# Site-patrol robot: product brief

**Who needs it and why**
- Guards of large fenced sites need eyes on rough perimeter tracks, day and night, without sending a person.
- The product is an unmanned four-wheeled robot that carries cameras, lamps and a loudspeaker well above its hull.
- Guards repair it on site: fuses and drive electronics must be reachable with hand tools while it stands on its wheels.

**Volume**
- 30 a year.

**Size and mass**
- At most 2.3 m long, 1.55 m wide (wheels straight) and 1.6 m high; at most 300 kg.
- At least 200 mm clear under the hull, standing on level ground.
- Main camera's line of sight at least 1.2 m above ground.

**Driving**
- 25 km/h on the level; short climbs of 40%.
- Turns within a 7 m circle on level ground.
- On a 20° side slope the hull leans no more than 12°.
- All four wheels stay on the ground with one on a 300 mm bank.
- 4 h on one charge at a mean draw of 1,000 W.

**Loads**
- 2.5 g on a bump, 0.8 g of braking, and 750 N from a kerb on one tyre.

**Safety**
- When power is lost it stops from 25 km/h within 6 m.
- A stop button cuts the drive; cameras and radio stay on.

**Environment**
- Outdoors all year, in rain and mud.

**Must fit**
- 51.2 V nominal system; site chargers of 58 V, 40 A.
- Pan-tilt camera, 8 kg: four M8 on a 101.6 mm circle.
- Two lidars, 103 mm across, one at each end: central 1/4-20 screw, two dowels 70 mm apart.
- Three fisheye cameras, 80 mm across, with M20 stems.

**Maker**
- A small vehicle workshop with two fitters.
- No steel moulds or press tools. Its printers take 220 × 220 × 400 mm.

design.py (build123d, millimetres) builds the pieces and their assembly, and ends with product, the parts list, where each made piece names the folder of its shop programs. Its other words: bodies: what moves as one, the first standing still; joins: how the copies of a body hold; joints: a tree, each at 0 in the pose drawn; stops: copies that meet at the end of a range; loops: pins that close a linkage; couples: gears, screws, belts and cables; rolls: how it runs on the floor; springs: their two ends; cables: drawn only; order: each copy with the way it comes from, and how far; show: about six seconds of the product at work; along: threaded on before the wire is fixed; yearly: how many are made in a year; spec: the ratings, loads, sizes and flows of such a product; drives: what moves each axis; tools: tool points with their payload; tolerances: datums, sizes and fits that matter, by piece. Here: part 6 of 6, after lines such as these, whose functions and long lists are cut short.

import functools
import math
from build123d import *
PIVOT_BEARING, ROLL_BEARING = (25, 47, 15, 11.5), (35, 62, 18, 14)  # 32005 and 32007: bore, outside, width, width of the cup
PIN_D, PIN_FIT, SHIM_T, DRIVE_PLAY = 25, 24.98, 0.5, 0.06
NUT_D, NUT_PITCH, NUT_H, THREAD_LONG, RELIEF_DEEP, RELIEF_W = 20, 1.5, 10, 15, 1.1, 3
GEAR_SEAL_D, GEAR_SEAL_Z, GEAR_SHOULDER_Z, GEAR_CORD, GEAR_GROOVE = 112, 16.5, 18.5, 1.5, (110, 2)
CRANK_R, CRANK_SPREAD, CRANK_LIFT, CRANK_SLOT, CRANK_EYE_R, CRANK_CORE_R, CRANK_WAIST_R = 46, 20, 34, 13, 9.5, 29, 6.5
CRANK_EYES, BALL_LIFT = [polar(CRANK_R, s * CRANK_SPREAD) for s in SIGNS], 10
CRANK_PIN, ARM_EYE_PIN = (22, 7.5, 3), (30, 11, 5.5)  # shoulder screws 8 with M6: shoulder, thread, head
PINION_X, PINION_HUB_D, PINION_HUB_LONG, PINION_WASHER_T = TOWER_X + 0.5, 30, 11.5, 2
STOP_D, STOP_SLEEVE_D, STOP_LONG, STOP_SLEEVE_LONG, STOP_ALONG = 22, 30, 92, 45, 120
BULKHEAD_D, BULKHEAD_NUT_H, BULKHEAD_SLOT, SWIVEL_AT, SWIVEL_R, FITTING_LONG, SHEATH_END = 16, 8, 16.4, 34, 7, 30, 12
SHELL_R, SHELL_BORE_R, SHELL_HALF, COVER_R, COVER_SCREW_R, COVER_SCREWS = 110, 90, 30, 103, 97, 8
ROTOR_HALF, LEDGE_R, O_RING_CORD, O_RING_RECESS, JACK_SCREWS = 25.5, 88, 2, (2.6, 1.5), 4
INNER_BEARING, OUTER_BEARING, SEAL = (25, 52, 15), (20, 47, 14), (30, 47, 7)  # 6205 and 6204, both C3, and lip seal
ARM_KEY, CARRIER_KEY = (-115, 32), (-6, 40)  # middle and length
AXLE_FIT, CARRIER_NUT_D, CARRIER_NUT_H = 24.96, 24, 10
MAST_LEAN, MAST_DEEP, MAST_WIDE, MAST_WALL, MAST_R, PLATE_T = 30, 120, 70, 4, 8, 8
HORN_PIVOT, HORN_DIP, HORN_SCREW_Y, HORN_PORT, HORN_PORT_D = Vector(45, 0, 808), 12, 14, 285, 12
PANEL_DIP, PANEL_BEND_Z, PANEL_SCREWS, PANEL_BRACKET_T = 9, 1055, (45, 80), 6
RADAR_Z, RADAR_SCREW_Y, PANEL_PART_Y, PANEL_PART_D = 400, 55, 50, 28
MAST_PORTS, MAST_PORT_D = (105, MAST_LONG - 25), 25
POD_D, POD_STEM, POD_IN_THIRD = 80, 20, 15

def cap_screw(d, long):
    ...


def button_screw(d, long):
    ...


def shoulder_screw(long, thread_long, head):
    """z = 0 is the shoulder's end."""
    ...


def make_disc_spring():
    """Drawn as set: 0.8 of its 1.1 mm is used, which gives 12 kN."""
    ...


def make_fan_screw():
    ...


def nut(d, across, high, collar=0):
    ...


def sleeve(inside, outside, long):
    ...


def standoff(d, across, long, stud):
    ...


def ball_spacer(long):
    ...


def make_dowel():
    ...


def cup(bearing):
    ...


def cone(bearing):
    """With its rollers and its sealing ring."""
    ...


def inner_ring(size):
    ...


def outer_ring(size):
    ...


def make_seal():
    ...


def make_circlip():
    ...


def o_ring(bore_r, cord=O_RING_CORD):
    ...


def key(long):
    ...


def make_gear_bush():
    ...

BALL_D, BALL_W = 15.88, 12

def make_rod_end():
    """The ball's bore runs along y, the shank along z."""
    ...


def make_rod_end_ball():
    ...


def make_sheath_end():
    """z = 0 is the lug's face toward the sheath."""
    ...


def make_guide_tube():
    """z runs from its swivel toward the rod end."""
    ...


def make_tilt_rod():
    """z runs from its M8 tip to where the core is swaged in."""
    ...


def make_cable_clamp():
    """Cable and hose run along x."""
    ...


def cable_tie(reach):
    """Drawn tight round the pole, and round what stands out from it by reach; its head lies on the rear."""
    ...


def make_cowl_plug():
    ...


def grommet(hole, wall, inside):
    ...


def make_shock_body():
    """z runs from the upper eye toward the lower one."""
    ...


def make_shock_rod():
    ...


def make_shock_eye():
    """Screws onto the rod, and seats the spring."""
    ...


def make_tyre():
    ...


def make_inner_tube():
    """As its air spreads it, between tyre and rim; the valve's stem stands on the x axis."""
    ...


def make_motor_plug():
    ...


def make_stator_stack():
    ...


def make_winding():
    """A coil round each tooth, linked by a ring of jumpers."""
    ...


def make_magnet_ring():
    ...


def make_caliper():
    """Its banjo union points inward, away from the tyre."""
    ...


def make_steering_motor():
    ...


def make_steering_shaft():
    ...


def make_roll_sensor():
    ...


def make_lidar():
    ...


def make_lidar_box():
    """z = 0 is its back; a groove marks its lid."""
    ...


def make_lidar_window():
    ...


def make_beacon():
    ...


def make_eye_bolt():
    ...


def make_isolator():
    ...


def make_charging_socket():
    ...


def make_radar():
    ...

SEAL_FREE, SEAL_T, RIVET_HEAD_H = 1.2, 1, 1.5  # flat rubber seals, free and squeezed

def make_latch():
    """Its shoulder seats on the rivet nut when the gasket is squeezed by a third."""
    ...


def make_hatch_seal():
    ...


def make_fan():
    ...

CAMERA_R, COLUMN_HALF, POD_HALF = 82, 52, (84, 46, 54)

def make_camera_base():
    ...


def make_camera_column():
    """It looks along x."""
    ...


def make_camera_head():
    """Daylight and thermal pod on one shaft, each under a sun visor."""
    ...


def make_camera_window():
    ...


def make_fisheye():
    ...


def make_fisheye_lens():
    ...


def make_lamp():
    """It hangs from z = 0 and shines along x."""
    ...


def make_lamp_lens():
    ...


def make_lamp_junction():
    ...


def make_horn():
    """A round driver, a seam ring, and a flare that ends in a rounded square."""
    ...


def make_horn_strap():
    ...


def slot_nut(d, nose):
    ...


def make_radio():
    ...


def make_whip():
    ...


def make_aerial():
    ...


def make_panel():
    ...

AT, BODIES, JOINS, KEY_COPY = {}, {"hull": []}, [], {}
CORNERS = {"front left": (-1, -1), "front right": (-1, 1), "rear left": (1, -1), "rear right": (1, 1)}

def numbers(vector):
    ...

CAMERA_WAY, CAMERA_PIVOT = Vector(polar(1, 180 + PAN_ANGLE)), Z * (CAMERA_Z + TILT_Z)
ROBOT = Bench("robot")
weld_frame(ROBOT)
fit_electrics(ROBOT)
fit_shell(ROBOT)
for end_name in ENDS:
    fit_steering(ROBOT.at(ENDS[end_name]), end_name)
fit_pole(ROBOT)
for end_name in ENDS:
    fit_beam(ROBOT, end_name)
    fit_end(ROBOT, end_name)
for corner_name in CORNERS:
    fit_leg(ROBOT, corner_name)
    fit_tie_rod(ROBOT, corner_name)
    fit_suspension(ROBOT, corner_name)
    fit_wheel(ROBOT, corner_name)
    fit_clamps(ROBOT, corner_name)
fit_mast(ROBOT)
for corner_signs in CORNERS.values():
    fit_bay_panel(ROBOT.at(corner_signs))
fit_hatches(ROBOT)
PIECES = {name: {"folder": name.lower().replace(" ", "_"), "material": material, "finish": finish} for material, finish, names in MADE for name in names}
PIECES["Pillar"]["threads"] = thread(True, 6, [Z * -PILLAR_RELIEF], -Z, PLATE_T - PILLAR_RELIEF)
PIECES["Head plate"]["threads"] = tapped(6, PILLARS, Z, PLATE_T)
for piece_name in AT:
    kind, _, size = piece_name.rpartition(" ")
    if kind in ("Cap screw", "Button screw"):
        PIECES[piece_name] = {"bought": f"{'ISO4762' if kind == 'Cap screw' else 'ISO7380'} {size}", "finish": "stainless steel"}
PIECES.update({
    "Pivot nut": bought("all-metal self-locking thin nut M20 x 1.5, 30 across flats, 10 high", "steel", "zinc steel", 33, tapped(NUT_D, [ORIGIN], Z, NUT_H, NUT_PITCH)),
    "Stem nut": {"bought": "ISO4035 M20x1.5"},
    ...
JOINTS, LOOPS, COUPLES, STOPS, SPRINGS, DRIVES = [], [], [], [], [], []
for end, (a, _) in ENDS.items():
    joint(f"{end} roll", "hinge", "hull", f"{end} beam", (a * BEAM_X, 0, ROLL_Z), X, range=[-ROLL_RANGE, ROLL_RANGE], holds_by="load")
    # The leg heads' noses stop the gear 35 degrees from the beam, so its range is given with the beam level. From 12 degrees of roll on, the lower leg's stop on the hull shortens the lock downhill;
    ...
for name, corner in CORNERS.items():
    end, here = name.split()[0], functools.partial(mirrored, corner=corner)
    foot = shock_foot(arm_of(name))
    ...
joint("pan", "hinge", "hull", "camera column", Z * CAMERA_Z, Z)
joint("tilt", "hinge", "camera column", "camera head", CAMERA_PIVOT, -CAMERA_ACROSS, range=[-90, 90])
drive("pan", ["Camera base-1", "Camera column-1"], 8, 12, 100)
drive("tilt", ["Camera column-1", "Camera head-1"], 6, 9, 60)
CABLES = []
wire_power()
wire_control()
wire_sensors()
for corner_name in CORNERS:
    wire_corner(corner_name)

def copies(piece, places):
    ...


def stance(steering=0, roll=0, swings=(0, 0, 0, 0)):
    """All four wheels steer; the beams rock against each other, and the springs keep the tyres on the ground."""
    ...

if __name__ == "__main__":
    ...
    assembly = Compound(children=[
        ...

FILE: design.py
        *copies(sleeve(STOP_D, STOP_SLEEVE_D, STOP_SLEEVE_LONG), AT["Stop sleeve"]),  # Stop sleeve
        *copies(make_steering_motor(), AT["Steering motor"]),  # Steering motor
        *copies(make_steering_shaft(), AT["Steering shaft"]),  # Steering shaft
        *copies(make_gear_bush(), AT["Gear bush"]),  # Gear bush
        *copies(sleeve(6.6, 22, PINION_WASHER_T), AT["Pinion washer"]),  # Pinion washer
        *copies(nut(8, 13, 4), AT["Jam nut"]),  # Jam nut
        *copies(make_rod_end(), AT["Rod end"]),  # Rod end
        *copies(make_rod_end_ball(), AT["Rod end ball"]),  # Rod end ball
        *copies(o_ring(GEAR_GROOVE[0] / 2, GEAR_CORD), AT["Gear O-ring"]),  # Gear O-ring
        *copies(sleeve(8, 14, (CRANK_SLOT - BALL_W) / 2), AT["Crank shim"]),  # Crank shim
        *copies(shoulder_screw(*CRANK_PIN), AT["Crank pin"]),  # Crank pin
        *copies(shoulder_screw(*ARM_EYE_PIN), AT["Arm eye pin"]),  # Arm eye pin
        *copies(slot_nut(8, 0), AT["Foot nut"]),  # Foot nut
        *copies(slot_nut(6, 3.9), AT["Slot nut"]),  # Slot nut
        *copies(make_radio(), AT["Radio"]),  # Radio
        *copies(make_aerial(), AT["Aerial"]),  # Aerial
        *copies(make_whip(), AT["Whip aerial"]),  # Whip aerial
        *copies(cable_tie(0), AT["Lower cable tie"]),  # Lower cable tie
        *copies(cable_tie(PANEL_BRACKET_T), AT["Upper cable tie"]),  # Upper cable tie
        *copies(make_panel(), AT["Satellite panel"]),  # Satellite panel
        *copies(make_sheath_end(), AT["Sheath end"]),  # Sheath end
        *copies(nut(BULKHEAD_D, 24, BULKHEAD_NUT_H), AT["Bulkhead nut"]),  # Bulkhead nut
        *copies(make_guide_tube(), AT["Guide tube"]),  # Guide tube
        *copies(make_tilt_rod(), AT["Tilt rod"]),  # Tilt rod
        *copies(cup(ROLL_BEARING), AT["Roll bearing cup"]),  # Roll bearing cup

        *copies(cone(ROLL_BEARING), AT["Roll bearing cone"]),  # Roll bearing cone
        *copies(cup(PIVOT_BEARING), AT["Bearing cup"]),  # Bearing cup
        *copies(cone(PIVOT_BEARING), AT["Bearing cone"]),  # Bearing cone
        *copies(sleeve(56, 76, 2), AT["Sensor ring"]),  # Sensor ring
        *copies(nut(NUT_D, 30, NUT_H), AT["Pivot nut"]),  # Pivot nut
        *copies(make_roll_sensor(), AT["Roll sensor"]),  # Roll sensor
        *copies(ball_spacer(BALL_LIFT - BALL_W / 2), AT["Ball spacer"]),  # Ball spacer
        *copies(make_radar(), AT["Radar"]),  # Radar
        *copies(make_lidar(), AT["Lidar"]),  # Lidar
        *copies(make_lidar_window(), AT["Lidar window"]),  # Lidar window
        *copies(make_lidar_box(), AT["Lidar box"]),  # Lidar box
        *copies(make_isolator(), AT["Isolator"]),  # Isolator
        *copies(nut(PANEL_PART_D, 34, 5), AT["Panel nut"]),  # Panel nut
        *copies(make_charging_socket(), AT["Charging socket"]),  # Charging socket
        *copies(standoff(5, 8, 15, 10), AT["Standoff M5x15"]),  # Standoff M5x15
        *copies(make_beacon(), AT["Beacon"]),  # Beacon
        *copies(make_eye_bolt(), AT["Eye bolt"]),  # Eye bolt
        *copies(sleeve(PIN_D, 35, SHIM_T), AT["Shim"]),  # Shim
        *copies(make_shock_body(), AT["Shock body"]),  # Shock body
        *copies(make_shock_rod(), AT["Shock rod"]),  # Shock rod
        *copies(make_shock_eye(), AT["Shock eye"]),  # Shock eye
        *copies(make_dowel(), AT["Dowel"]),  # Dowel
        *copies(nut(8, 13, 6.8, 2.4), AT["Lock nut"]),  # Lock nut
        *copies(inner_ring(INNER_BEARING), AT["Inner bearing bore ring"]),  # Inner bearing bore ring
        *copies(outer_ring(INNER_BEARING), AT["Inner bearing seat ring"]),  # Inner bearing seat ring
        *copies(make_seal(), AT["Shaft seal"]),  # Shaft seal
        *copies(make_stator_stack(), AT["Stator stack"]),  # Stator stack
        *copies(make_winding(), AT["Stator winding"]),  # Stator winding
        *copies(make_magnet_ring(), AT["Magnet ring"]),  # Magnet ring
        *copies(make_inner_tube(), AT["Inner tube"]),  # Inner tube
        *copies(make_tyre(), AT["Tyre"]),  # Tyre
        *copies(make_motor_plug(), AT["Motor plug"]),  # Motor plug
        *copies(key(CARRIER_KEY[1]), AT["Carrier key"]),  # Carrier key
        *copies(inner_ring(OUTER_BEARING), AT["Outer bearing bore ring"]),  # Outer bearing bore ring
        *copies(outer_ring(OUTER_BEARING), AT["Outer bearing seat ring"]),  # Outer bearing seat ring
        *copies(make_circlip(), AT["Circlip"]),  # Circlip
        *copies(make_disc_spring(), AT["Disc spring"]),  # Disc spring
        *copies(nut(CARRIER_NUT_D, 36, CARRIER_NUT_H), AT["Carrier nut"]),  # Carrier nut
        *copies(o_ring(SHELL_BORE_R), AT["Inner O-ring"]),  # Inner O-ring
        *copies(o_ring(LEDGE_R), AT["Outer O-ring"]),  # Outer O-ring
        *copies(key(ARM_KEY[1]), AT["Arm key"]),  # Arm key
        *copies(make_caliper(), AT["Caliper"]),  # Caliper
        *copies(make_cable_clamp(), AT["Cable clamp"]),  # Cable clamp
        *copies(grommet(HORN_PORT_D, MAST_WALL, 5.2), AT["Horn grommet"]),  # Horn grommet
        *copies(grommet(MAST_PORT_D, MAST_WALL, 22), AT["Mast grommet"]),  # Mast grommet
        *copies(make_lamp(), AT["Lamp"]),  # Lamp
        *copies(make_lamp_lens(), AT["Lamp lens"]),  # Lamp lens
        *copies(standoff(5, 8, 85, 8), AT["Standoff M5x85"]),  # Standoff M5x85
        *copies(make_lamp_junction(), AT["Lamp junction"]),  # Lamp junction
        *copies(make_horn_strap(), AT["Horn strap"]),  # Horn strap
        *copies(make_horn(), AT["Horn"]),  # Horn
        *copies(make_fisheye(), AT["Fisheye camera"]),  # Fisheye camera
        *copies(make_fisheye_lens(), AT["Fisheye lens"]),  # Fisheye lens
        *copies(nut(POD_STEM, 30, 10), AT["Stem nut"]),  # Stem nut
        *copies(make_camera_base(), AT["Camera base"]),  # Camera base
        *copies(make_camera_column(), AT["Camera column"]),  # Camera column
        *copies(make_camera_head(), AT["Camera head"]),  # Camera head
        *copies(make_camera_window(), AT["Camera window"]),  # Camera window
        *copies(make_fan(), AT["Fan"]),  # Fan
        *copies(make_cowl_plug(), AT["Cowl plug"]),  # Cowl plug
        *copies(make_hatch_seal(), AT["Hatch seal"]),  # Hatch seal
        *copies(sleeve(8, 46, SEAL_FREE), AT["Latch washer"]),  # Latch washer
        *copies(make_latch(), AT["Latch"]),  # Latch
        *copies(button_screw(5, 10), AT["Button screw M5x10"]),  # Button screw M5x10
        *copies(button_screw(5, 12), AT["Button screw M5x12"]),  # Button screw M5x12
        *copies(button_screw(5, 16), AT["Button screw M5x16"]),  # Button screw M5x16
        *copies(button_screw(6, 14), AT["Button screw M6x14"]),  # Button screw M6x14
        *copies(button_screw(6, 16), AT["Button screw M6x16"]),  # Button screw M6x16
        *copies(button_screw(6, 20), AT["Button screw M6x20"]),  # Button screw M6x20
        *copies(button_screw(8, 12), AT["Button screw M8x12"]),  # Button screw M8x12
        *copies(button_screw(8, 20), AT["Button screw M8x20"]),  # Button screw M8x20
        *copies(button_screw(8, 30), AT["Button screw M8x30"]),  # Button screw M8x30
        *copies(cap_screw(3, 8), AT["Cap screw M3x8"]),  # Cap screw M3x8
        *copies(cap_screw(4, 10), AT["Cap screw M4x10"]),  # Cap screw M4x10
        *copies(cap_screw(4, 16), AT["Cap screw M4x16"]),  # Cap screw M4x16
        *copies(cap_screw(4, 40), AT["Cap screw M4x40"]),  # Cap screw M4x40
        *copies(cap_screw(5, 10), AT["Cap screw M5x10"]),  # Cap screw M5x10
        *copies(cap_screw(5, 12), AT["Cap screw M5x12"]),  # Cap screw M5x12
        *copies(cap_screw(5, 16), AT["Cap screw M5x16"]),  # Cap screw M5x16
        *copies(cap_screw(5, 20), AT["Cap screw M5x20"]),  # Cap screw M5x20
        *copies(cap_screw(5, 8), AT["Cap screw M5x8"]),  # Cap screw M5x8
        *copies(cap_screw(6, 12), AT["Cap screw M6x12"]),  # Cap screw M6x12
        *copies(cap_screw(8, 20), AT["Cap screw M8x20"]),  # Cap screw M8x20
        *copies(cap_screw(8, 25), AT["Cap screw M8x25"]),  # Cap screw M8x25
        *copies(cap_screw(8, 35), AT["Arm screw"]),  # Arm screw
        *copies(cap_screw(8, 45), AT["Cap screw M8x45"]),  # Cap screw M8x45
        *copies(cap_screw(8, 60), AT["Cap screw M8x60"]),  # Cap screw M8x60
        *copies(make_fan_screw(), AT["Fan screw"]),  # Fan screw
        *copies(button_screw(6.35, 12.7), AT["Lidar screw long"]),  # Lidar screw long
        *copies(button_screw(6.35, 9.5), AT["Lidar screw short"]),  # Lidar screw short
    ])

product = {
    "name": "Four-wheeled pendulum patrol robot",
    "yearly": 30,
    "pieces": PIECES,
    "bodies": BODIES,
    "joins": JOINS,
    "joints": JOINTS,
    "stops": STOPS,
    "loops": LOOPS,
    "couples": COUPLES,
    "springs": SPRINGS,
    "drives": DRIVES,
    "tools": [{"on": "Camera head-1", "at": numbers(CAMERA_PIVOT + CAMERA_WAY * POD_HALF[0]), "payload_kg": 0}],
    "rolls": {"along": [-1, 0, 0], "wheels": [[f"{name} wheel", KEY_COPY[name, "tyre"]] for name in CORNERS]},
    # Drive rail, 51.2 V, 100 A rated and 240 A peak: battery, 250 A fuse, isolator, contactor, bus block, on 35 mm2.
    #   Four controllers on 60 A branches (2 x 6 mm2). Each feeds one hub motor's three phases and its Hall board's 5 V,
    #   by one cable through the tower, under the leg and to the keyed plug in the axle.
    #   Two steering motors of 300 W on 15 A branches (2 x 1.5 mm2), with driver, brake and encoder inside.
    # Standby rail, 51.2 V, 13 A: from a 25 A fused tap ahead of the contactor, through the fuse box, to both converters, and back to the bus block.
    # 24 V, 15 A: computer, safety relay and network switch. The switch feeds lidars, radar, cameras, radio, panel and horn, data and 160 W, by PoE.
    #   The stop button opens both channels of the relay, and so do two volt-free contacts on the control board. The relay drops the contactor's coil
    #   and the supply of both brake units, so that the drives lose power and springs apply the calipers.
    #   Each axle has its own brake unit and circuit: 35 bar in front and 15 bar behind, 0.51 g, so that the front tyres slip first. With power on,
    #   a unit stays applied until the computer eases it over CAN, which gives service brake, hill start and parking; it reports its pressure.
    # Charging, 58 V 40 A: socket to the battery's own fused port. Before its poles meet, the plug opens both channels of the safety relay, so a tethered
    #   robot has no drive and stands on its brakes; the control board reports this. The port is dead until the charger's pilot, which makes last and
    #   breaks first, reaches the battery through the stop button's third contact and the isolator's auxiliary contact.
    # 12 V, 20 A: control board, which switches lamps (11 A on 2 x 2.5 mm2, 15 A fuse), beacon and fan and reads both roll sensors, each behind
    #   a resettable fuse. It runs one CAN bus from the computer to the brake units and to each end's two controllers and steering motor.
    # Each branch is one sheathed cable with both its leads; the battery's and the standby rail's leads are single cores.
    "cables": CABLES,
    # Each spindle is clamped home in its knuckle, in a jig that clocks its hexagon to the arm pin's bore. The dowel holes are drilled
    # and reamed through both, from the head, before arm and bearings go on; the two stay a pair.
    "tolerances": {"together": [["Spindle", "Knuckle"]]},
    "order": ROBOT.steps,
    "show": [
        {"move": {"roll": 900, "pan": -50, **stance()}, "seconds": 1.5},
        {"move": {"pan": 40, "tilt": -25, **stance(33, 0, (-0.4, 1.4, 0.8, 0))}, "seconds": 1},
        {"move": {"pan": 120, "tilt": 0, **stance()}, "seconds": 0.7},
        {"move": {"pan": 200, "tilt": 50, **stance(-33, 0, (1.4, -0.4, 0, 0.8))}, "seconds": 1},
        {"move": {"pan": 280, "tilt": 20, **stance()}, "seconds": 0.7},
        {"move": {"roll": 450, "pan": 320, **stance(0, 3.5, (5.1, -5.5, -4.5, 4.1))}, "seconds": 1},
        {"move": {"roll": 0, "pan": 360, "tilt": 0, **stance()}, "seconds": 1},
    ],
    "spec": {"size": [2060, 1382, 1442], "grams": 270000, "volts": 51.2, "watts": 1000, "run_hours": 4},
}
